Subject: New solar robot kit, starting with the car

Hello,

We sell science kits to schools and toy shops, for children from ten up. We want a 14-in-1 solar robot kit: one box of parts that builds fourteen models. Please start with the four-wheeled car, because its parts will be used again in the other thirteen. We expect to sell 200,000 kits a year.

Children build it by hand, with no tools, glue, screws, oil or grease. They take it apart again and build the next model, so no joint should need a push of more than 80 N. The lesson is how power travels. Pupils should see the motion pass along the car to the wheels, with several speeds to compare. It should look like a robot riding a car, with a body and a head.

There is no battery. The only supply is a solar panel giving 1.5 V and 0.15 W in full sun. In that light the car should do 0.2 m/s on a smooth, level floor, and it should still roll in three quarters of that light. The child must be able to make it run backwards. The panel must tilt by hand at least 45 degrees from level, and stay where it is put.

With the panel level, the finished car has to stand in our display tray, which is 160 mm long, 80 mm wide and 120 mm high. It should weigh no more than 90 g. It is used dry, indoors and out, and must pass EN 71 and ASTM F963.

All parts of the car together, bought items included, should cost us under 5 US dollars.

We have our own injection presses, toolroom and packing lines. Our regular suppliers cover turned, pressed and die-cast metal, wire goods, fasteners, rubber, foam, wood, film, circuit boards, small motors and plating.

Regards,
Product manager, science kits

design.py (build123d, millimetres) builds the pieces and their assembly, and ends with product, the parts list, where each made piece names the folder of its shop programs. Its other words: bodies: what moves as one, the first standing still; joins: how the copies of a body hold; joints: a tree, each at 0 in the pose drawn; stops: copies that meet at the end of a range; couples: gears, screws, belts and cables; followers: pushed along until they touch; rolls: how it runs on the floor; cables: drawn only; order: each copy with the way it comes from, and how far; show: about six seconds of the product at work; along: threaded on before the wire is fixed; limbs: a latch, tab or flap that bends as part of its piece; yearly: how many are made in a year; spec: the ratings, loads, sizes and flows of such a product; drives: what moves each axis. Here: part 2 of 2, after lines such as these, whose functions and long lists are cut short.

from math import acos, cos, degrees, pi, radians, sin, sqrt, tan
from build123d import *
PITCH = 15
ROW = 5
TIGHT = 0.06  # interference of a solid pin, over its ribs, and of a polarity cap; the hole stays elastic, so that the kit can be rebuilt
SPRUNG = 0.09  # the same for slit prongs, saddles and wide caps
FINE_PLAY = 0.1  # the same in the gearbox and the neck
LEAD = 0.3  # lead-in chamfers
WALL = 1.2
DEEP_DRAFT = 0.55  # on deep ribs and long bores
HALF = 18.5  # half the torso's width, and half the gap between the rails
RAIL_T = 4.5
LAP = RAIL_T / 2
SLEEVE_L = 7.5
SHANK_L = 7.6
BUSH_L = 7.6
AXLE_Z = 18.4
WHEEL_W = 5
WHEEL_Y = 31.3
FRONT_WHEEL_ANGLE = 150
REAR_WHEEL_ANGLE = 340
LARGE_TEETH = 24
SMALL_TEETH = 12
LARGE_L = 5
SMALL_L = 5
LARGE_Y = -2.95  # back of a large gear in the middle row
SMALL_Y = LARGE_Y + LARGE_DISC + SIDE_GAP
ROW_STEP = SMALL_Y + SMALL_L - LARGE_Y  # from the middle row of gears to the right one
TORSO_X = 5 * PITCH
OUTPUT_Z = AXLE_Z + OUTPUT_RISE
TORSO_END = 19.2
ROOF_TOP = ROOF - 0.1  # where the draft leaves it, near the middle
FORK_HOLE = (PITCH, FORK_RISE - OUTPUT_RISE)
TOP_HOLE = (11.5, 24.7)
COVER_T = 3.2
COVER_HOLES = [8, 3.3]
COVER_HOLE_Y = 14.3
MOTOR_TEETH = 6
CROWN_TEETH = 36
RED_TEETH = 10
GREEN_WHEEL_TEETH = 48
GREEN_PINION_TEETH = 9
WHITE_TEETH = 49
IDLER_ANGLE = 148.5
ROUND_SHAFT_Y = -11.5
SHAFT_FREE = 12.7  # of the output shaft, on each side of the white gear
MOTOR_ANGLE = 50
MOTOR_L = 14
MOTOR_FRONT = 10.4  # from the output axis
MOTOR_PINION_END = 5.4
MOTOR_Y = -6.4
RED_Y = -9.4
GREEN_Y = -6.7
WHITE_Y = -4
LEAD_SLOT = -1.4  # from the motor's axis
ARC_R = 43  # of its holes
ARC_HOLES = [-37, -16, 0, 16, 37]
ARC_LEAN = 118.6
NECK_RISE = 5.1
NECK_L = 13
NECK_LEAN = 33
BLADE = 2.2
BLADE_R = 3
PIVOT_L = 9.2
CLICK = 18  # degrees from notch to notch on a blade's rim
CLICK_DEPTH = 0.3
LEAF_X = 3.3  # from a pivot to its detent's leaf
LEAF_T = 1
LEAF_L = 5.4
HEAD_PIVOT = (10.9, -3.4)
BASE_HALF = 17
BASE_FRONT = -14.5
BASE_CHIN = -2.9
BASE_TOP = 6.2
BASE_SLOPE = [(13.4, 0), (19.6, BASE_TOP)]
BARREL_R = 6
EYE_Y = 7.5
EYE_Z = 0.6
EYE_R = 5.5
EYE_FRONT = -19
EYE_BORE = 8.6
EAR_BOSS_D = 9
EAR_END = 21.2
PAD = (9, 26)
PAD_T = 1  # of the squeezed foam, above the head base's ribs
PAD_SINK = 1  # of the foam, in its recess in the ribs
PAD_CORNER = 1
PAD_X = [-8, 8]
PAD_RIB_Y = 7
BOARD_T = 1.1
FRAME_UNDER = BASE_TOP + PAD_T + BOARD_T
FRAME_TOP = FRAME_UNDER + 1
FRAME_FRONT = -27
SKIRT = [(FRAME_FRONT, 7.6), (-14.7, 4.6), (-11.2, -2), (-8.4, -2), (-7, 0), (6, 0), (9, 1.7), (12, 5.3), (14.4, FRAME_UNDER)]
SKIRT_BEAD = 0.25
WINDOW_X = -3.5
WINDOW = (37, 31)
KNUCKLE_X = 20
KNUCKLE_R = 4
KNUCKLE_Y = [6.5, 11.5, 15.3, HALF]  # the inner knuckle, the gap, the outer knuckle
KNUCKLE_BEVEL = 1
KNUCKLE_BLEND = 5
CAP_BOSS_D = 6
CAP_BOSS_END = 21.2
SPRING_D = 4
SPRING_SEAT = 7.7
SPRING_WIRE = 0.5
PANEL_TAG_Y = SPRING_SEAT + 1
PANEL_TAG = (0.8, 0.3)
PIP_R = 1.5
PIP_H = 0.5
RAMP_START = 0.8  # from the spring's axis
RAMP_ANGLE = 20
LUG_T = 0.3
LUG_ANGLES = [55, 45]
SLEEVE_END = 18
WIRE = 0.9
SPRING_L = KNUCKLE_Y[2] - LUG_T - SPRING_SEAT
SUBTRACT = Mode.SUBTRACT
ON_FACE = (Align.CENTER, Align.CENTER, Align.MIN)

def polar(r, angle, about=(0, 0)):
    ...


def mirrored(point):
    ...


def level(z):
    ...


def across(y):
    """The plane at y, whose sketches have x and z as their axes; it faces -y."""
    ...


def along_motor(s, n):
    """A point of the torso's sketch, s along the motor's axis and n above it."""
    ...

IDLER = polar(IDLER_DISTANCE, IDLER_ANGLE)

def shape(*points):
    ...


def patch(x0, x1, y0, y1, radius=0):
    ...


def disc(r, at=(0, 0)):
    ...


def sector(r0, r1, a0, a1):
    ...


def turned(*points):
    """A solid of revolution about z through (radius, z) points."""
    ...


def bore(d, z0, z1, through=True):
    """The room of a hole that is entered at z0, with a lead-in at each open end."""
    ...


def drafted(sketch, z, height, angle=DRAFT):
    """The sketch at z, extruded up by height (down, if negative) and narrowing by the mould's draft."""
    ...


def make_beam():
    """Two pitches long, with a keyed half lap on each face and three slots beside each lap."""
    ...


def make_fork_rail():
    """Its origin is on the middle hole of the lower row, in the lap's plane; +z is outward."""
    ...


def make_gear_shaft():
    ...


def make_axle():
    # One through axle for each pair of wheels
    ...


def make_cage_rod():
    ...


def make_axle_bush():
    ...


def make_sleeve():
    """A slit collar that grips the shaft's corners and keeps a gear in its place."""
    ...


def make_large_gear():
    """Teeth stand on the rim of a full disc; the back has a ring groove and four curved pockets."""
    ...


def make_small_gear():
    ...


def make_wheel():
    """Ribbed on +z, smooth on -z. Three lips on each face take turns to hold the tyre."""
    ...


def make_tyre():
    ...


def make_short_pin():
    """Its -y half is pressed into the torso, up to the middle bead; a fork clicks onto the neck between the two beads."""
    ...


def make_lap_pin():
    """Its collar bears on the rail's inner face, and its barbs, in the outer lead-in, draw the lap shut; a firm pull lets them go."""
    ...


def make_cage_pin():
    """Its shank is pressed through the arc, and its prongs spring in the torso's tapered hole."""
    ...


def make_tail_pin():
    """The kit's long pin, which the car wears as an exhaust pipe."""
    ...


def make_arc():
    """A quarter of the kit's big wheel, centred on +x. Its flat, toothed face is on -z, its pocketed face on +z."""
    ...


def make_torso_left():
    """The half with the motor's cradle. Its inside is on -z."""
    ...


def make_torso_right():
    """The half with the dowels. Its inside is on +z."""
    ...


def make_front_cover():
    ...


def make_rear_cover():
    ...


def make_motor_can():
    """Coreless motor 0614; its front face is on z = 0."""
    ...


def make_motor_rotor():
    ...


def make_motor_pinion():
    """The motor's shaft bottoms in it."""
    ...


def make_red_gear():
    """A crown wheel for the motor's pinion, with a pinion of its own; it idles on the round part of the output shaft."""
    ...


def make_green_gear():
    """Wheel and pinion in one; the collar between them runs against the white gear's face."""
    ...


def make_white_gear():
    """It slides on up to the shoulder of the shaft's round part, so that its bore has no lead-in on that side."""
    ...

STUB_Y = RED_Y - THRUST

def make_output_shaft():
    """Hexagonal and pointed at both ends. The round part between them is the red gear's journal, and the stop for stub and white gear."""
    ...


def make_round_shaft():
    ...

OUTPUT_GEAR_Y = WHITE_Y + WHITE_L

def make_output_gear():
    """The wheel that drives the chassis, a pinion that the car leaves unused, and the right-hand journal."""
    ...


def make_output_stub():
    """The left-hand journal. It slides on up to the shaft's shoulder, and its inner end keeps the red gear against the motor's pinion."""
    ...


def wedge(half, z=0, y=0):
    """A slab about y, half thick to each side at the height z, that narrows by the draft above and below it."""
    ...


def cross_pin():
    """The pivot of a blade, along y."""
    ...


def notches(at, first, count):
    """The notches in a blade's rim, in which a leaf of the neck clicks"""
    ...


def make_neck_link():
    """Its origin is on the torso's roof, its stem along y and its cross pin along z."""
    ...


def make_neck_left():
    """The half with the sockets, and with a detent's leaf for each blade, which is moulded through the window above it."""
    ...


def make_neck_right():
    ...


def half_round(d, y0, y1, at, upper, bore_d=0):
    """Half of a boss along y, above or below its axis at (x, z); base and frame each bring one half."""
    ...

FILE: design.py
def knuckles(upper):
    """The seats of the terminal springs and the bosses for the polarity caps."""
    at = (KNUCKLE_X, FRAME_UNDER)
    with BuildPart() as row:
        for side in (-1, 1):
            y0, y1, y2, y3 = (side * y for y in KNUCKLE_Y)
            add(half_round(2 * KNUCKLE_R, y0, y1, at, upper))
            if upper:
                with Locations(Pos(KNUCKLE_X, y0, FRAME_UNDER) * Rot(-side * 90, 0, 0)):
                    add(turned((KNUCKLE_R - KNUCKLE_BEVEL, 0), (KNUCKLE_R, 0), (KNUCKLE_R, KNUCKLE_BEVEL)), mode=SUBTRACT)
            add(half_round(2 * KNUCKLE_R, y2, y3, at, upper))
            add(half_round(CAP_BOSS_D, y3, side * CAP_BOSS_END, at, upper, CAP_BOSS_D - 2 * WALL))
    return row.part


def terminal_rooms():
    """Room for each spring and for its ring terminal."""
    with BuildPart() as rooms:
        for side in (-1, 1):
            for r, y0, y1 in ((SPRING_D / 2 + 0.1, SPRING_SEAT, KNUCKLE_Y[1]), (3.1, KNUCKLE_Y[1], KNUCKLE_Y[2])):
                extrude(across(side * y0) * disc(r, (KNUCKLE_X, FRAME_UNDER)), side * (y0 - y1))
    return rooms.part


def on_terminal_seat(side):
    """The face of an outer knuckle, with z toward the spring and x the way that the ring terminal comes from."""
    return on_axis(KNUCKLE_X, side * KNUCKLE_Y[2], FRAME_UNDER, sum(LUG_ANGLES) / 2, -side)


def terminal_ramp(side):
    """The room over the ramp that leads a ring terminal in under the spring's last coil"""
    rise = lambda x: (RAMP_START - x) * tan(radians(RAMP_ANGLE))
    top, rim = -PIP_R / 2, KNUCKLE_R + 1
    with BuildPart() as room:
        extrude(Plane.XZ * shape((top, rise(top)), (rim, rise(rim)), (rim, rise(top))), rim, both=True)
    return on_terminal_seat(side) * room.part


def pip_cone(side):
    """It centres the spring and catches in the ring terminal's eye"""
    return on_terminal_seat(side) * turned((0, 0), (PIP_R, 0), (PIP_R - PIP_H, PIP_H), (0, PIP_H))


def terminal_pip(side, upper):
    """Base and frame each bring one half of the pip."""
    with BuildPart() as pip:
        add(pip_cone(side))
        split(bisect_by=level(FRAME_UNDER), keep=Keep.TOP if upper else Keep.BOTTOM)
    return pip.part


def pin_window(side):
    return patch(HEAD_PIVOT[0] - 1.9, HEAD_PIVOT[0] + 1.9, side * (BLADE / 2 - 0.1), side * (PIVOT_L / 2 + 0.5))


def make_head_base():
    """A tray with the ears' barrel below it, two eye tubes in front, and the neck's blade behind the barrel."""
    (slope_x, _), (rear_x, _), inset = *BASE_SLOPE, WALL * tan(radians(22.5))
    lean = BASE_TOP * tan(radians(DEEP_DRAFT))
    with BuildSketch() as outer:
        Polygon((BASE_FRONT, BASE_CHIN), (0, BASE_CHIN), (0, 0), *BASE_SLOPE, (BASE_FRONT + lean, BASE_TOP), (BASE_FRONT, 0), align=None)
        Circle(BARREL_R)
    with BuildSketch() as inner:
        Polygon((BASE_FRONT, BASE_CHIN + WALL), (0, BASE_CHIN + WALL), (0, WALL), (slope_x - inset, WALL), (rear_x - inset - WALL, BASE_TOP), (BASE_FRONT, BASE_TOP), align=None)
        Circle(BARREL_R - WALL)
        add(patch(-1, BARREL_R - WALL, 0, 2 * WALL))
    with BuildPart() as blade:
        with BuildSketch(Plane.XZ):
            add(disc(BLADE_R, HEAD_PIVOT))
            x, z = HEAD_PIVOT
            Polygon((x - BLADE_R, z), (x + BLADE_R, z), (x + BLADE_R - 0.1, 0.8), (x - BLADE_R + 0.1, 0.8), align=None)
            add(notches(HEAD_PIVOT, NECK_LEAN + 180, 7), mode=SUBTRACT)
        extrude(amount=BLADE, both=True)
        add(wedge(BLADE / 2, HEAD_PIVOT[1]), mode=Mode.INTERSECT)
        with Locations((HEAD_PIVOT[0], 0, HEAD_PIVOT[1])):
            add(cross_pin())
    with BuildPart() as room:
        extrude(Plane.XZ * inner.sketch, BASE_HALF, both=True)
        for side in (-1, 1):
            extrude(Plane.YZ.offset(BASE_FRONT) * disc(EYE_R - WALL, (side * EYE_Y, EYE_Z)), -BASE_FRONT - 1)
        add(drafted(patch(BASE_FRONT + WALL + lean, 20, WALL + 0.1 - BASE_HALF, BASE_HALF - WALL - 0.1), BASE_TOP, -13, DEEP_DRAFT), mode=Mode.INTERSECT)
        # Ribs that carry the panel's pads
        for x in PAD_X:
            add(drafted(patch(x - 0.65, x + 0.65, -HALF, HALF), -BARREL_R, BARREL_R + BASE_TOP, DEEP_DRAFT), mode=SUBTRACT)
        for y in (-PAD_RIB_Y, PAD_RIB_Y):
            add(drafted(patch(-20, 20, y - 0.65, y + 0.65), -BARREL_R, BARREL_R + BASE_TOP, DEEP_DRAFT), mode=SUBTRACT)
        # Recesses in the ribs, which keep the pads in place
        for x in PAD_X:
            reach_x, reach_y = PAD[0] / 2 + FINE_PLAY, PAD[1] / 2 + FINE_PLAY
            add(drafted(patch(x - reach_x, x + reach_x, -reach_y, reach_y), BASE_TOP, -PAD_SINK))
    # A cheek closes each side behind the frame's skirt
    with BuildPart() as cheek:
        behind = [(x + 0.15, z) for x, z in SKIRT[-3:]]
        extrude(across(HALF) * shape((behind[0][0], 0), *BASE_SLOPE, (rear_x, FRAME_UNDER), *reversed(behind)), HALF - BASE_HALF + 0.3, dir=(0, -1, 0))
        add(wedge(HALF - 0.05), mode=Mode.INTERSECT)
    with BuildPart() as base:
        extrude(Plane.XZ * outer.sketch, HALF, both=True)
        add(wedge(BASE_HALF), mode=Mode.INTERSECT)
        for side in (-1, 1):
            with Locations(Pos(EYE_FRONT, side * EYE_Y, EYE_Z) * Rot(0, 90)):
                add(turned((0, 0), (EYE_R - 0.05, 0), (EYE_R, BASE_FRONT - EYE_FRONT), (EYE_R, -EYE_FRONT), (0, -EYE_FRONT)))
                add(bore(EYE_BORE, 0, BASE_FRONT - EYE_FRONT, through=False), mode=SUBTRACT)
            add(half_round(EAR_BOSS_D, side * (BASE_HALF - 0.5), side * EAR_END, (0, 0), False, EAR_BOSS_D - 2 * WALL))
        add(room.part, mode=SUBTRACT)
        add(cheek.part)
        add(cheek.part.mirror(Plane.XZ))
        # Rear bar and knuckles
        bar = shape((KNUCKLE_X - 2.6, BASE_TOP - 0.5), (rear_x - 0.5, BASE_TOP - 0.5), (rear_x - 0.5 + FRAME_UNDER - BASE_TOP + 0.5, FRAME_UNDER), (KNUCKLE_X - 0.6, FRAME_UNDER))
        extrude(Plane.XZ * bar, KNUCKLE_Y[0], both=True)
        root = KNUCKLE_X - KNUCKLE_R
        web = shape((root - 0.1, root - slope_x + 0.6), (rear_x - 0.6, BASE_TOP), (rear_x - 0.6, FRAME_UNDER), (root - 0.05, FRAME_UNDER))
        for side in (-1, 1):
            for y0, y1 in (KNUCKLE_Y[:2], (KNUCKLE_Y[2], BASE_HALF)):
                extrude(across(side * y0) * web, y1 - y0, dir=(0, side, 0))
        add(knuckles(False))
        add(terminal_rooms(), mode=SUBTRACT)
        for side in (-1, 1):
            extrude(patch(KNUCKLE_X - PIP_R - 0.2, KNUCKLE_X + 1, side * KNUCKLE_Y[1], side * KNUCKLE_Y[2]), FRAME_UNDER, mode=SUBTRACT)
            add(terminal_pip(side, False))
            add(terminal_ramp(side), mode=SUBTRACT)
        # A slit in each inner knuckle lets the panel's tag through to the spring
        for y in (-PANEL_TAG_Y, PANEL_TAG_Y):
            add(drafted(patch(root - 1, KNUCKLE_X, y - 0.55, y + 0.55), FRAME_UNDER, -SPRING_D / 2 - 0.1), mode=SUBTRACT)
        # Blade and cross pin, under the two windows through which the mould reaches the pin
        for side in (-1, 1):
            add(drafted(pin_window(side), 2 * WALL, -2 * WALL), mode=SUBTRACT)
        add(blade.part)
    return base.part


def make_panel_frame():
    """The visor with the panel's window, a skirt on each side, and the upper halves of knuckles and ear bosses."""
    top, lean = FRAME_TOP - FRAME_UNDER, 12 * tan(radians(DEEP_DRAFT))
    board_front = WINDOW_X - WINDOW[0] / 2 - 0.9
    with BuildPart() as skirt:
        extrude(across(HALF) * shape(*SKIRT, (FRAME_FRONT, FRAME_UNDER)), 2)
        section = shape((HALF - WALL + lean / 2, FRAME_UNDER - 12), (HALF, FRAME_UNDER - 12), (HALF - lean, FRAME_UNDER), (HALF - WALL - lean / 2, FRAME_UNDER))
        extrude(Plane.YZ * section, 30, both=True, mode=Mode.INTERSECT)
        add(half_round(EAR_BOSS_D, HALF - 0.6, EAR_END, (0, 0), True, EAR_BOSS_D - 2 * WALL))
        # A bead runs down the skirt's front edge
        (x0, z0), (x1, z1) = SKIRT[1:3]
        extrude(across(HALF + SKIRT_BEAD) * shape((x0, z0), (x1, z1), (x1 + 1, z1), (x0 + 1, z0 + 0.25)), SKIRT_BEAD + 0.3, dir=(0, -1, 0))
    # Each side of the frame is blended into its outer knuckle
    centre = (KNUCKLE_X - sqrt((KNUCKLE_R + KNUCKLE_BLEND) ** 2 - (top + KNUCKLE_BLEND) ** 2), FRAME_TOP + KNUCKLE_BLEND)
    with BuildSketch() as blend:
        add(shape((centre[0], FRAME_UNDER), (KNUCKLE_X, FRAME_UNDER), centre))
        add(disc(KNUCKLE_BLEND + 0.02, centre), mode=SUBTRACT)
    with BuildPart() as frame:
        extrude(level(FRAME_UNDER) * patch(FRAME_FRONT, KNUCKLE_X - 3.1, lean - HALF, HALF - lean), top)
        chamfer(frame.edges().group_by(Axis.Z)[-1].sort_by(Axis.X)[:3], 0.4)
        extrude(level(FRAME_UNDER) * patch(KNUCKLE_X - KNUCKLE_R, KNUCKLE_X + 1.7, -KNUCKLE_Y[0] - KNUCKLE_BEVEL, KNUCKLE_Y[0] + KNUCKLE_BEVEL), top)
        extrude(level(FRAME_UNDER) * patch(WINDOW_X - WINDOW[0] / 2, WINDOW_X + WINDOW[0] / 2, -WINDOW[1] / 2, WINDOW[1] / 2), top, mode=SUBTRACT)
        add(skirt.part)
        add(skirt.part.mirror(Plane.XZ))
        # Front lip, and four ribs that locate the panel's edge
        extrude(level(SKIRT[0][1]) * patch(FRAME_FRONT, FRAME_FRONT + 1, 0.6 - HALF, HALF - 0.6), FRAME_UNDER - SKIRT[0][1])
        for y in (-12, -3.6, 3.6, 12):
            extrude(across(y) * shape((FRAME_FRONT, FRAME_UNDER), SKIRT[0], (FRAME_FRONT + 1.2, 6.3), (board_front - 1, 5.8), (board_front, 5.8), (board_front, FRAME_UNDER)), 0.55, both=True)
        add(knuckles(True))
        add(terminal_rooms(), mode=SUBTRACT)
        for side in (-1, 1):
            extrude(across(side * WINDOW[1] / 2) * blend.sketch, HALF - lean - WINDOW[1] / 2, dir=(0, side, 0))
            add(terminal_pip(side, True))
            add(terminal_ramp(side), mode=SUBTRACT)
    return frame.part


def cap(d, bore_d, boss_l, length, edge, tight=SPRUNG):
    """A cup, open on z = 0, that is pressed over the two halves of a boss."""
    with BuildPart() as cup:
        add(drafted(disc(d / 2), 0, length))
        fillet(cup.edges().group_by(Axis.Z)[-1], edge)
        add(bore(bore_d - tight, 0, boss_l + 0.05, through=False), mode=SUBTRACT)
    return cup.part


def make_ear_cap():
    length = EAR_END - HALF + 1.6
    with BuildPart() as ear:
        add(cap(12.8, EAR_BOSS_D, EAR_END - HALF, length, 1.6))
        extrude(level(length) * disc(4.2), -0.3, mode=SUBTRACT)
    return ear.part


def polarity_cap(bars):
    length = CAP_BOSS_END - HALF + 1.4
    with BuildPart() as pole:
        add(cap(2 * KNUCKLE_R + 0.4, CAP_BOSS_D, CAP_BOSS_END - HALF, length, 1, TIGHT))
        with BuildSketch(level(length)):
            for angle in bars:
                Rectangle(5, 1.1, rotation=angle)
        extrude(amount=0.4)
    return pole.part


def make_plus_cap():
    return polarity_cap([0, 90])


def make_minus_cap():
    return polarity_cap([0])


EYE_RIM = 1.1


def make_eye():
    """A rimmed lens, with a hollow spigot on -z."""
    r = (EYE_BORE + SPRUNG) / 2
    with BuildPart() as eye:
        with BuildSketch(Plane.XZ):
            with BuildLine():
                Polyline((0, -0.1), (r - 1.1, -0.5), (r - 1.1, -2.6), (r - LEAD, -2.6), (r, LEAD - 2.6), (r, 0), (EYE_R, 0), (EYE_R, EYE_RIM - 0.3),
                         (EYE_R - 0.3, EYE_RIM), (4.6, EYE_RIM), (4.4, 0.6), (3.4, 0.6))
                TangentArc((0, EYE_RIM), (3.4, 0.6), tangent=(1, 0))
                Line((0, EYE_RIM), (0, -0.1))
            make_face()
        revolve(axis=Axis.Z)
    return eye.part


def make_solar_panel():
    """Cells potted in resin on a board; the resin stands up through the frame's window."""
    with BuildPart() as panel:
        Box(WINDOW[0] + 1.4, WINDOW[1] + 2, BOARD_T, align=ON_FACE)
        with Locations((0, 0, BOARD_T)):
            Box(WINDOW[0] - 0.4, WINDOW[1] - 0.4, 1.4, align=ON_FACE)
        fillet(panel.edges().group_by(Axis.Z)[-1], 0.9)
    return panel.part


def make_panel_tag():
    """A tinned strip that comes with the panel; its end curls round the spring that is soldered to it, whose axis is at the origin"""
    (width, thick), r, top = PANEL_TAG, SPRING_D / 2, -BOARD_T
    with BuildPart() as tag:
        with BuildSketch(Plane.XZ):
            add(patch(-7, -1, top - thick, top))
            add(sector(r, r + thick, 212, 240))
            Circle(r, mode=SUBTRACT)
        extrude(amount=width / 2, both=True)
    return tag.part


def make_sponge_pad():
    """Plain foam, cut from a 3 mm sheet and drawn as the panel squeezes it."""
    with BuildPart() as pad:
        extrude(patch(-PAD[0] / 2, PAD[0] / 2, -PAD[1] / 2, PAD[1] / 2, PAD_CORNER), PAD_SINK + PAD_T)
    return pad.part


def make_terminal_spring():
    with BuildPart() as spring:
        with BuildSketch():
            Circle(SPRING_D / 2)
            Circle(SPRING_D / 2 - SPRING_WIRE, mode=SUBTRACT)
        extrude(amount=SPRING_L)
    return spring.part


def make_ring_terminal():
    """A ring tongue for M3, with an eye of 3.2; its crimped barrel points along +x."""
    with BuildPart() as lug:
        with BuildSketch():
            Circle(2.7)
            add(patch(0, 7, -0.9, 0.9))
            Circle(1.6, mode=SUBTRACT)
        extrude(amount=LUG_T / 2, both=True)
        extrude(Plane.YZ.offset(6.8) * disc(0.95), 3.4)
        extrude(Plane.YZ.offset(7.2) * disc(WIRE / 2 + 0.02), 3, mode=SUBTRACT)
    return lug.part


def make_shrink_sleeve():
    bore_r = WIRE / 2 + 0.03
    with BuildPart() as sleeve:
        revolve(shape((4.6, 0.95), (10.2, 0.95), (11, bore_r), (SLEEVE_END, bore_r), (SLEEVE_END, 0.9), (11.5, 0.95), (10.2, 1.35), (8, 1.4), (7, 1.2), (4.6, 1.2)), Axis.X)
    return sleeve.part


# ---- Places


def on_axis(x, y, z, angle=0, way=1):
    """A place whose z points along way times y, and whose x stands at angle above +x."""
    return Location(Plane((x, y, z), x_dir=(cos(radians(angle)), 0, sin(radians(angle))), z_dir=(0, way, 0)))


def lying(x, y, z, angle=0, way=1):
    """The same for a piece that lies along its own y."""
    return on_axis(x, y, z, angle, way) * Rot(90, 0, 0)


def meshed(angle, teeth, mate_teeth, toward):
    """Where a tooth of the mate stands, which lies in the direction toward from a gear with a tooth at angle."""
    return toward + 180 + (180 - (angle - toward) * teeth) / mate_teeth


# Teeth that meet along the chassis, from the front axle back: (this shaft's, the next one's)
MESHES = [(SMALL_TEETH, LARGE_TEETH), (SMALL_TEETH, LARGE_TEETH), (LARGE_TEETH, SMALL_TEETH), (SMALL_TEETH, LARGE_TEETH), (LARGE_TEETH, SMALL_TEETH)]
SHAFT_ANGLES = [FRONT_WHEEL_ANGLE]
for mesh in MESHES:
    SHAFT_ANGLES.append(meshed(SHAFT_ANGLES[-1], *mesh, 0))
OUTPUT_ANGLE = meshed(SHAFT_ANGLES[-1], LARGE_TEETH, LARGE_TEETH, 90)
GREEN_ANGLE = meshed(OUTPUT_ANGLE, WHITE_TEETH, GREEN_PINION_TEETH, IDLER_ANGLE)
RED_ANGLE = meshed(GREEN_ANGLE, GREEN_WHEEL_TEETH, RED_TEETH, IDLER_ANGLE + 180)
PINION_ANGLE = ((RED_ANGLE - MOTOR_ANGLE) * CROWN_TEETH + 180) / MOTOR_TEETH

SMALL_GEARS = [(0, SMALL_Y + ROW_STEP), (1, SMALL_Y), (3, SMALL_Y), (5, SMALL_Y)]  # (shaft, y)
LARGE_GEARS = [(1, LARGE_Y + ROW_STEP), (2, LARGE_Y), (4, LARGE_Y), (5, LARGE_Y + ROW_STEP)]
SPANS = [(k, y, y + length) for gears, length in ((SMALL_GEARS, SMALL_L), (LARGE_GEARS, LARGE_L)) for k, y in gears]
STACKS = [(min(a for j, a, _ in SPANS if j == k), max(b for j, _, b in SPANS if j == k)) for k in range(6)]
SIDES = (-1, 1)
RAIL_Y = HALF + LAP
REAR_X = 6 * PITCH


def on_shaft(k, y, way=1):
    return on_axis(k * PITCH, y, AXLE_Z, SHAFT_ANGLES[k], way)


def in_torso(at, y):
    return TORSO_X + at[0], y, OUTPUT_Z + at[1]


MOTOR_WAY = Vector(cos(radians(MOTOR_ANGLE)), 0, sin(radians(MOTOR_ANGLE)))
MOTOR_PLACE = Location(Plane(in_torso(along_motor(MOTOR_FRONT, 0), MOTOR_Y), x_dir=(0, -1, 0), z_dir=-MOTOR_WAY))
PINION_PLACE = Location(Plane(in_torso(along_motor(MOTOR_PINION_END, 0), MOTOR_Y), x_dir=(0, -1, 0), z_dir=MOTOR_WAY)) * Rot(0, 0, -PINION_ANGLE)
CAGE_PIVOT = (TORSO_X - TOP_HOLE[0], OUTPUT_Z + TOP_HOLE[1])
ARC_CENTRE = polar(-ARC_R, ARC_LEAN + ARC_HOLES[0], CAGE_PIVOT)
CAGE_RODS = [polar(ARC_R, ARC_LEAN + a, ARC_CENTRE) for a in (ARC_HOLES[-1], 0)]
NECK_FOOT = (TORSO_X, OUTPUT_Z + ROOF_TOP + NECK_RISE)
NECK_TOP = polar(NECK_L, NECK_LEAN, NECK_FOOT)
HEAD_X, HEAD_Z = NECK_TOP[0] - HEAD_PIVOT[0], NECK_TOP[1] - HEAD_PIVOT[1]
HEAD = Pos(HEAD_X, 0, HEAD_Z)
POLE_X, POLE_Z = HEAD_X + KNUCKLE_X, HEAD_Z + FRAME_UNDER
LUG_Y = KNUCKLE_Y[2] - LUG_T / 2
LUG_PLACES = [on_axis(POLE_X, side * LUG_Y, POLE_Z, angle) for side, angle in zip(SIDES, LUG_ANGLES)]
COVER_X = TORSO_X + TORSO_END + COVER_T
WHEEL_PLACES = [on_axis(x, side * WHEEL_Y, AXLE_Z, angle, side * way) for x, angle, way in ((0, FRONT_WHEEL_ANGLE, 1), (REAR_X, REAR_WHEEL_ANGLE, -1)) for side in SIDES]

if __name__ == "__main__":
    beam, fork_rail, lap_pin, cage_pin = make_beam(), make_fork_rail(), make_lap_pin(), make_cage_pin()
    short_pin, tail_pin = make_short_pin(), make_tail_pin()
    gear_shaft, axle, axle_bush, sleeve = make_gear_shaft(), make_axle(), make_axle_bush(), make_sleeve()
    large_gear, small_gear, wheel, tyre, arc, cage_rod = make_large_gear(), make_small_gear(), make_wheel(), make_tyre(), make_arc(), make_cage_rod()
    eye, ear_cap, sponge_pad, terminal_spring = make_eye(), make_ear_cap(), make_sponge_pad(), make_terminal_spring()
    ring_terminal, shrink_sleeve, panel_tag = make_ring_terminal(), make_shrink_sleeve(), make_panel_tag()
    assembly = Compound(children=[
        *[on_axis(TORSO_X, side * RAIL_Y, AXLE_Z, 90 + side * 90, side) * fork_rail for side in SIDES],  # Fork rail
        *[on_axis(k * PITCH, side * RAIL_Y, AXLE_Z + ROW / 2, 180, side) * beam for side in SIDES for k in (3, 1)],  # Beam
        *[lying(k * PITCH, side * (HALF + RAIL_T - SHANK_L), AXLE_Z + ROW, 0, side) * lap_pin for side in SIDES for k in (4, 2)],  # Lap pin
        *[lying(CAGE_PIVOT[0], side * (HALF + RAIL_T), CAGE_PIVOT[1], 0, -side) * cage_pin for side in SIDES],  # Cage pin
        *[lying(*in_torso(at, side * HALF), 0, side) * short_pin for side in SIDES for at in mirrored(FORK_HOLE)],  # Short pin
        *[Pos(COVER_X, side * COVER_HOLE_Y, OUTPUT_Z + z) * Rot(90, 0, -90) * tail_pin for side in SIDES for z in COVER_HOLES],  # Tail pin
        *[lying(k * PITCH, 0, AXLE_Z, SHAFT_ANGLES[k]) * gear_shaft for k in range(1, 6)],  # Gear shaft
        lying(0, 0, AXLE_Z, FRONT_WHEEL_ANGLE) * axle,  # Axle-1
        lying(REAR_X, 0, AXLE_Z, REAR_WHEEL_ANGLE) * axle,  # Axle-2
        *[on_shaft(k, y) * small_gear for k, y in SMALL_GEARS],  # Small gear
        *[on_shaft(k, y) * large_gear for k, y in LARGE_GEARS],  # Large gear
        *[on_shaft(k, y + side * SLEEVE_L, -side) * sleeve for k, ends in enumerate(STACKS) for side, y in zip(SIDES, ends)],  # Sleeve
        *[on_axis(x, side * (WHEEL_Y - WHEEL_W / 2 - BUSH_L / 2), AXLE_Z) * axle_bush for x in (0, REAR_X) for side in SIDES],  # Axle bush
        *[place * wheel for place in WHEEL_PLACES],  # Wheel
        *[place * tyre for place in WHEEL_PLACES],  # Tyre
        *[on_axis(ARC_CENTRE[0], side * RAIL_Y, ARC_CENTRE[1], ARC_LEAN, side) * arc for side in SIDES],  # Arc
        *[lying(x, 0, z, ARC_LEAN) * cage_rod for x, z in CAGE_RODS],  # Cage rod
        on_axis(TORSO_X, -HALF, OUTPUT_Z, 0, -1) * make_torso_left(),  # Torso left-1
        on_axis(TORSO_X, HALF, OUTPUT_Z, 0, -1) * make_torso_right(),  # Torso right-1
        Pos(TORSO_X - TORSO_END, 0, OUTPUT_Z) * Rot(90, -90, 0) * make_front_cover(),  # Front cover-1
        Pos(TORSO_X + TORSO_END, 0, OUTPUT_Z) * Rot(90, 90, 0) * make_rear_cover(),  # Rear cover-1
        MOTOR_PLACE * make_motor_can(),  # Motor can-1
        MOTOR_PLACE * make_motor_rotor(),  # Motor rotor-1
        PINION_PLACE * make_motor_pinion(),  # Motor pinion-1
        on_axis(TORSO_X, RED_Y, OUTPUT_Z, RED_ANGLE) * make_red_gear(),  # Red gear-1
        on_axis(*in_torso(IDLER, ROUND_SHAFT_Y)) * make_round_shaft(),  # Round shaft-1
        on_axis(*in_torso(IDLER, GREEN_Y), GREEN_ANGLE) * make_green_gear(),  # Green gear-1
        on_axis(TORSO_X, WHITE_Y - SHAFT_FREE, OUTPUT_Z, OUTPUT_ANGLE) * make_output_shaft(),  # Output shaft-1
        on_axis(TORSO_X, WHITE_Y, OUTPUT_Z, OUTPUT_ANGLE) * make_white_gear(),  # White gear-1
        on_axis(TORSO_X, OUTPUT_GEAR_Y, OUTPUT_Z, OUTPUT_ANGLE) * make_output_gear(),  # Output gear-1
        on_axis(TORSO_X, STUB_Y, OUTPUT_Z, OUTPUT_ANGLE, -1) * make_output_stub(),  # Output stub-1
        Pos(TORSO_X, 0, OUTPUT_Z + ROOF_TOP) * Rot(90, 0, 0) * make_neck_link(),  # Neck link-1
        on_axis(NECK_FOOT[0], 0, NECK_FOOT[1], NECK_LEAN, -1) * make_neck_left(),  # Neck left-1
        on_axis(NECK_FOOT[0], 0, NECK_FOOT[1], NECK_LEAN) * make_neck_right(),  # Neck right-1
        HEAD * make_head_base(),  # Head base-1
        HEAD * make_panel_frame(),  # Panel frame-1
        *[HEAD * Pos(x, 0, BASE_TOP - PAD_SINK) * sponge_pad for x in PAD_X],  # Sponge pad
        HEAD * Pos(WINDOW_X, 0, BASE_TOP + PAD_T) * make_solar_panel(),  # Solar panel-1
        *[Pos(POLE_X, side * PANEL_TAG_Y, POLE_Z) * panel_tag for side in SIDES],  # Panel tag
        *[HEAD * Pos(EYE_FRONT, side * EYE_Y, EYE_Z) * Rot(0, -90, 0) * eye for side in SIDES],  # Eye
        *[on_axis(HEAD_X, side * HALF, HEAD_Z, 0, side) * ear_cap for side in SIDES],  # Ear cap
        on_axis(POLE_X, -HALF, POLE_Z, 0, -1) * make_plus_cap(),  # Plus cap-1
        on_axis(POLE_X, HALF, POLE_Z) * make_minus_cap(),  # Minus cap-1
        *[on_axis(POLE_X, side * SPRING_SEAT, POLE_Z, 0, side) * terminal_spring for side in SIDES],  # Terminal spring
        *[place * ring_terminal for place in LUG_PLACES],  # Ring terminal
        *[place * shrink_sleeve for place in LUG_PLACES],  # Shrink sleeve
    ])

WHITE, YELLOW, DARK, BLUE = "#eeeeea plastic", "#f7e017 plastic", "#38393c plastic", "#0a74cc clear"
MOULDED = {
    ("ABS", WHITE): ["Fork rail", "Beam", "Large gear", "Wheel", "Torso left", "Torso right", "Neck left", "Neck right", "Panel frame", "Ear cap", "Plus cap", "Minus cap"],
    ("ABS", YELLOW): ["Lap pin", "Cage pin", "Short pin", "Tail pin", "Gear shaft", "Axle", "Sleeve", "Axle bush", "Cage rod"],
    ("ABS", DARK): ["Small gear", "Arc", "Output gear", "Output stub", "Neck link", "Head base", "Eye"],
    ("ABS", BLUE): ["Front cover", "Rear cover"],
    ("acetal (POM)", YELLOW): ["Motor pinion"],
    ("acetal (POM)", "#e8342a plastic"): ["Red gear"],
    ("acetal (POM)", "#5fd02c plastic"): ["Green gear"],
    ("acetal (POM)", WHITE): ["White gear"],
    ("rubber NR", "black rubber"): ["Tyre"],
}
MOTOR = "coreless DC motor 0614, 1.2 V 14000 rpm 0.1 A, with leads"
PANEL = "epoxy solar panel 38 x 33, 1.5 V 100 mA, with two solder tags"
TERMINAL = "ring terminal M3 with heat-shrink sleeve"


def made(name, material, finish):
    return {name: {"folder": name.lower().replace(" ", "_"), "material": material, "finish": finish}}


def copies(name, *numbers):
    return [f"{name}-{n}" for n in numbers or [1]]


def put(names, way=None, travel=20):
    return {"put": [names] if isinstance(names, str) else names, **({"from": way, "travel": travel} if way else {})}


def hinge(name, at, axis=(0, 1, 0), on="frame", **more):
    return {"name": name, "type": "hinge", "on": on, "moves": name, "at": list(at), "axis": list(axis), **more}


def geared(follows, drive, ratio, between):
    return {"follows": follows, "drive": drive, "ratio": ratio, "between": between}


LEFT, RIGHT, UP, FRONT, REAR = [0, -1, 0], [0, 1, 0], [0, 0, 1], [-1, 0, 0], [1, 0, 0]
SHAFTS = ["front axle", "shaft 1", "shaft 2", "shaft 3", "shaft 4", "shaft 5"]
RODS = ["Axle-1", *copies("Gear shaft", 1, 2, 3, 4, 5)]
GEARS_ON = [["Small gear-1"], ["Small gear-2", "Large gear-1"], ["Large gear-2"], ["Small gear-3"], ["Large gear-3"], ["Small gear-4", "Large gear-4"]]
SLEEVES_ON = [copies("Sleeve", 2 * k + 1, 2 * k + 2) for k in range(6)]
MESHING = [["Large gear-1", "Small gear-1"], ["Large gear-2", "Small gear-2"], ["Small gear-3", "Large gear-2"], ["Large gear-3", "Small gear-3"], ["Small gear-4", "Large gear-3"]]
INNER_LAPS = ["Fork rail-1", "Beam-1", "Fork rail-2", "Beam-3"]
POLE_CAPS = ["Plus cap-1", "Minus cap-1"]
HALVES = ["Torso left-1", "Torso right-1"]
STAGES = [CROWN_TEETH / MOTOR_TEETH, GREEN_WHEEL_TEETH / RED_TEETH, WHITE_TEETH / GREEN_PINION_TEETH]  # 157 to 1 in the torso
RATIO = STAGES[0] * STAGES[1] * STAGES[2] * SMALL_TEETH / LARGE_TEETH  # 78 turns of the motor to one of the wheels
MOTOR_RPM, PANEL_AMPS = 14000, 0.1
IDLE_AMPS, TORQUE_PER_AMP, EFFICIENCY = 0.015, 0.00075, 0.2  # the motor's own, in A and N m, and that of nine dry meshes with their bearings
AXLE_TORQUE = (PANEL_AMPS - IDLE_AMPS) * TORQUE_PER_AMP * RATIO * EFFICIENCY  # 1 N mm in full sun, even at stall; a level floor takes half of it
NECK_RANGE, HEAD_RANGE, HEAD_RAISED = [-75.8, 0.8], [-1.3, 55.8], 3 * CLICK


def shaft_steps(k):
    return [put(RODS[k]), *(put(each, RIGHT, 45) for each in GEARS_ON[k]), put(SLEEVES_ON[k][0], LEFT, 40), put(SLEEVES_ON[k][1], RIGHT, 40)]


def lead(finish, n, loop):
    """From the motor's tail, through the cradle's slot, up behind the roof, out through the rear cover's notch and over to its ring terminal."""
    side, angle = SIDES[n], LUG_ANGLES[n]
    y, toward = MOTOR_Y + (1 - n) * WIRE, [-cos(radians(angle)), 0, -sin(radians(angle))]
    on_lug = lambda r: [polar(r, angle)[0] + POLE_X, side * LUG_Y, polar(r, angle)[1] + POLE_Z]
    return {"d": WIRE, "finish": finish, "through": [
        *(["frame", in_torso(along_motor(MOTOR_FRONT + MOTOR_L + s, LEAD_SLOT), y), list(MOTOR_WAY)] for s in (0, 1.4)),
        ["frame", in_torso((18.5, 21.6), y), UP],
        ["frame", in_torso((21.2, 26.5), y), [1, 0, 0.6]],
        *(["head", at, way] for at, way in loop),
        ["head", on_lug(SLEEVE_END), toward],
        ["head", on_lug(8), toward],
    ]}


def detent(name, pivot, way):
    """A leaf of the left neck half, which bends about its root, away from its blade."""
    x0, x1 = sorted((pivot + way * (BLADE_R - CLICK_DEPTH - 0.05), pivot + way * (LEAF_X + LEAF_T + 0.05)))
    x, z = polar(-LEAF_L, NECK_LEAN + 90, polar(pivot + way * (LEAF_X + LEAF_T / 2), NECK_LEAN, NECK_FOOT))
    return {"name": name, "of": "Neck left-1", "box": [[x0, -LEAF_L, -BLADE / 2], [x1, 1, BLADE / 2]],
            "at": [x, 0, z], "axis": [0, way, 0], "range": [0, 3.4]}


product = {
    "name": "14-in-1 solar robot kit, car",
    "yearly": 200000,
    "pieces": {
        **{name: piece for kind, names in MOULDED.items() for each in names for name, piece in made(each, *kind).items()},
        **made("Output shaft", "cold-heading steel C10C", "nickel"),
        **made("Round shaft", "mild steel S235", "nickel"),
        **made("Terminal spring", "spring steel", "nickel"),
        **made("Sponge pad", "foam", "white foam"),
        "Motor can": {"bought": MOTOR, "finish": "nickel", "material": "steel", "grams": 1.6},
        "Motor rotor": {"bought": MOTOR, "finish": "steel", "material": "steel", "grams": 0.07},
        "Solar panel": {"bought": PANEL, "finish": "#1c2238 plastic", "material": "FR4", "grams": 4.5},
        "Panel tag": {"bought": PANEL, "finish": "tin", "material": "copper", "grams": 0.01},
        "Ring terminal": {"bought": TERMINAL, "finish": "tin", "material": "brass", "grams": 0.1},
        "Shrink sleeve": {"bought": TERMINAL, "finish": "black plastic", "material": "PE", "grams": 0.03},
    },

    "bodies": {
        "frame": ["Torso left-1"],
        "front axle": [RODS[0], *GEARS_ON[0], *SLEEVES_ON[0], *(c for name in ("Axle bush", "Wheel", "Tyre") for c in copies(name, 1, 2))],
        **{SHAFTS[k]: [RODS[k], *GEARS_ON[k], *SLEEVES_ON[k]] for k in range(1, 6)},
        "rear axle": ["Axle-2", *(c for name in ("Axle bush", "Wheel", "Tyre") for c in copies(name, 3, 4))],
        "output": ["Output shaft-1", "White gear-1", "Output gear-1", "Output stub-1"],
        "green gear": ["Green gear-1"],
        "red gear": ["Red gear-1"],
        "motor": ["Motor rotor-1", "Motor pinion-1"],
        "neck": ["Neck left-1", "Neck right-1"],
        "head": ["Head base-1", "Panel frame-1", "Solar panel-1", *POLE_CAPS,
                 *(c for name in ("Sponge pad", "Eye", "Ear cap", "Panel tag", "Terminal spring", "Ring terminal", "Shrink sleeve") for c in copies(name, 1, 2))],
    },
    "joins": [
        # A lap pin's prongs spring in both tongues, which lie between its collar and its barbs
        *([f"Lap pin-{n}", tongue, "press"] for n, inner in enumerate(INNER_LAPS, 1) for tongue in (inner, f"Beam-{n}")),
        # A hand can swing the cage on the friction of its two pins; it is taken as fixed
        *([f"Cage pin-{n}", other, "press"] for n in (1, 2) for other in (f"Arc-{n}", HALVES[n - 1])),
        *([pin, *held] for n in (1, 2) for pin in copies("Short pin", 2 * n - 1, 2 * n) for held in ((HALVES[n - 1], "press"), (f"Fork rail-{n}", "snap"))),
        *([pin, "Rear cover-1", "press"] for pin in copies("Tail pin", 1, 2, 3, 4)),
        *([rod, each, "press"] for rod in copies("Cage rod", 1, 2) for each in copies("Arc", 1, 2)),
        [*HALVES, "press"],
        *([each, half, "press"] for each in ("Front cover-1", "Rear cover-1") for half in HALVES),
        ["Motor can-1", "Torso left-1", "press"],
        ["Motor pinion-1", "Motor rotor-1", "press"],
        # The output shaft slides in its three hubs, which the torso's bearings shut in
        *([each, RODS[k], "press"] for k in range(6) for each in SLEEVES_ON[k]),
        *([f"Wheel-{n}", f"Axle-{(n + 1) // 2}", "snap"] for n in (1, 2, 3, 4)),
        # The tyres are stretched on, and held between the rims' lips
        *([f"Tyre-{n}", f"Wheel-{n}", "press"] for n in (1, 2, 3, 4)),
        ["Neck left-1", "Neck right-1", "press"],
        # Each cap grips one boss, of which base and frame each bring a half
        *([each, other, "press"] for each in (*POLE_CAPS, *copies("Ear cap", 1, 2)) for other in ("Head base-1", "Panel frame-1")),
        *([each, "Head base-1", "press"] for each in copies("Eye", 1, 2)),
        # The sponge pads lie in their recesses, squeezed between base and panel
        *([f"Terminal spring-{n}", f"Panel tag-{n}", "solder"] for n in (1, 2)),
        # A ring terminal rides up the pip against its spring, and drops over it
        *([ring, other, "snap"] for ring in copies("Ring terminal", 1, 2) for other in ("Head base-1", "Panel frame-1")),
    ],
    "joints": [
        *(hinge(name, (k * PITCH, 0, AXLE_Z)) for k, name in enumerate([*SHAFTS, "rear axle"])),
        hinge("output", in_torso((0, 0), 0)),
        hinge("green gear", in_torso(IDLER, GREEN_Y)),
        hinge("red gear", in_torso((0, 0), RED_Y)),
        hinge("motor", in_torso(along_motor(MOTOR_FRONT, 0), MOTOR_Y), MOTOR_WAY),
        # Each of these two ranges depends on the other joint. With the neck upright the head tips back to 120 degrees,
        # and with the head so far back the neck leans forward to -110; the ranges near the folded pose are listed
        hinge("neck", (NECK_FOOT[0], 0, NECK_FOOT[1]), range=NECK_RANGE, after={"head": HEAD_RAISED}, holds_by=["neck detent", "Neck link-1"]),
        hinge("head", (NECK_TOP[0], 0, NECK_TOP[1]), on="neck", range=HEAD_RANGE, holds_by=["head detent", "Head base-1"]),
    ],
    "limbs": [detent("neck detent", 0, 1), detent("head detent", NECK_L, -1)],
    "followers": [
        {"joint": "neck detent", "between": ["neck detent", "Neck link-1"], "toward": -1},
        {"joint": "head detent", "between": ["head detent", "Head base-1"], "toward": -1},
    ],
    "stops": [
        {"joint": "neck", "at": NECK_RANGE[0], "between": ["Head base-1", "Front cover-1"]},
        {"joint": "neck", "at": NECK_RANGE[1], "between": ["Head base-1", "Rear cover-1"]},
        {"joint": "head", "at": HEAD_RANGE[0], "between": ["Head base-1", "Torso left-1"]},
        {"joint": "head", "at": HEAD_RANGE[1], "between": ["Head base-1", "Rear cover-1"]},
    ],
    "couples": [
        *(geared(SHAFTS[k + 1], SHAFTS[k], -own / mate, MESHING[k]) for k, (own, mate) in enumerate(MESHES)),
        geared("output", SHAFTS[-1], -1, ["Output gear-1", "Large gear-4"]),
        geared("green gear", "output", -STAGES[2], ["Green gear-1", "White gear-1"]),
        geared("red gear", "green gear", -STAGES[1], ["Red gear-1", "Green gear-1"]),
        geared("motor", "red gear", STAGES[0], ["Motor pinion-1", "Red gear-1"]),
    ],
    "drives": [{"joint": "front axle", "by": ["Motor can-1", "Motor rotor-1"], "rated": round(AXLE_TORQUE, 5),
                "peak": round(AXLE_TORQUE, 5), "speed": round(MOTOR_RPM * 6 / RATIO), "brake": False}],
    "rolls": {"along": FRONT, "wheels": [["front axle", "Tyre-1"], ["front axle", "Tyre-2"], ["rear axle", "Tyre-3"], ["rear axle", "Tyre-4"]], "driven_by": "front axle"},
    # One rail: the solar panel, 1.5 V and 100 mA in full sun, feeds the 1.2 V motor directly, with no driver, switch or sensor.
    # Plus: tag, left spring, ring terminal, red lead, motor. Minus: motor, black lead, ring terminal, right spring, tag.
    # Each spring presses its ring terminal with 2 N against a knuckle, whose pip stands in the ring's eye.
    # Swapping the ring terminals reverses the car; pulling one out, or shade, stops it.
    "cables": [
        lead("red plastic", 0, [((113, -4.5, 77), (1, 0, 1)), ((119, -8, 92), (0, -0.2, 1)), ((112.5, -12.5, 102.5), (-1, -0.3, 0))]),
        lead("black plastic", 1, [((116, -3, 76), (1, 0.2, 0.7)), ((125.5, -0.5, 89), (0, 0.3, 1)), ((118.5, 9, 102.3), (-0.8, 0.6, 0))]),
    ],
    "order": [
        {"group": "panel", "steps": [put(["Solar panel-1", *copies("Panel tag", 1, 2)]), put(copies("Terminal spring", 1, 2), UP)]},
        {"group": "head", "steps": [
            put("Head base-1"), put(copies("Sponge pad", 1, 2), UP), put("@panel", UP), put("Panel frame-1", UP),
            put(["Ear cap-1", "Plus cap-1"], LEFT), put(["Ear cap-2", "Minus cap-1"], RIGHT), put(copies("Eye", 1, 2), FRONT),
            put("Neck left-1", LEFT, 25), put("Neck link-1", RIGHT, 30), put("Neck right-1", RIGHT, 25),
        ]},
        {"group": "motor", "steps": [put(["Motor can-1", "Motor rotor-1"]), put("Motor pinion-1", list(-MOTOR_WAY), 8)]},
        {"group": "torso", "steps": [
            put("Torso left-1"), put("Output stub-1", RIGHT, 30), put("Output shaft-1", RIGHT, 30), put("Red gear-1", RIGHT, 30), put("@motor", RIGHT, 25), put("Round shaft-1", RIGHT), put("Green gear-1", RIGHT, 25),
            put("White gear-1", RIGHT, 25), put("Output gear-1", RIGHT, 25), put("@head", RIGHT, 30), put("Torso right-1", RIGHT, 30),
            put(copies("Short pin", 1, 2), LEFT), put(copies("Short pin", 3, 4), RIGHT),
            put("Front cover-1", FRONT), put("Rear cover-1", REAR), put(copies("Tail pin", 1, 2, 3, 4), REAR),
        ]},
        *({"group": name, "steps": shaft_steps(k)} for k, name in enumerate(SHAFTS)),
        {"group": "right rail", "steps": [put("Fork rail-2"), put("Beam-3", RIGHT), put("Beam-4", RIGHT), put(copies("Lap pin", 3, 4), LEFT)]},
        {"group": "cage", "steps": [put("Arc-1"), put(copies("Cage rod", 1, 2), RIGHT), put("Arc-2", RIGHT)]},
        *({"group": f"wheel {n}", "steps": [put(f"Wheel-{n}"), put(f"Tyre-{n}", RIGHT, 8)]} for n in (1, 2, 3, 4)),
        put("Fork rail-1"), put("Beam-1", LEFT), put("Beam-2", LEFT), put(copies("Lap pin", 1, 2), RIGHT),
        *(put(f"@{SHAFTS[k]}", RIGHT, 60) for k in (2, 4, 3, 5, 1, 0)),
        put("Axle-2", RIGHT, 60),
        put("@right rail", RIGHT, 25),
        put("@torso", UP, 30),
        put("@cage", FRONT, 40),
        put("Cage pin-1", LEFT), put("Cage pin-2", RIGHT),
        put(copies("Axle bush", 1, 3), LEFT), put(copies("Axle bush", 2, 4), RIGHT),
        *(put(f"@wheel {n}", LEFT if n % 2 else RIGHT) for n in (1, 2, 3, 4)),
        *(put([f"Ring terminal-{n + 1}", f"Shrink sleeve-{n + 1}"], [cos(radians(a)), 0, sin(radians(a))], 10) for n, a in enumerate(LUG_ANGLES)),
    ],
    "show": [
        {"move": {"head": HEAD_RAISED}, "seconds": 0.8},
        {"move": {"neck": -HEAD_RAISED}, "seconds": 0.8},
        {"move": {"front axle": -720}, "seconds": 3.2, "steady": True},
        {"move": {"neck": 0}, "seconds": 0.7},
        {"move": {"head": 0}, "seconds": 0.7},
    ],
    "spec": {"grams": 78, "volts": 1.5, "watts": 0.15, "size": [None, 69, None]},
}
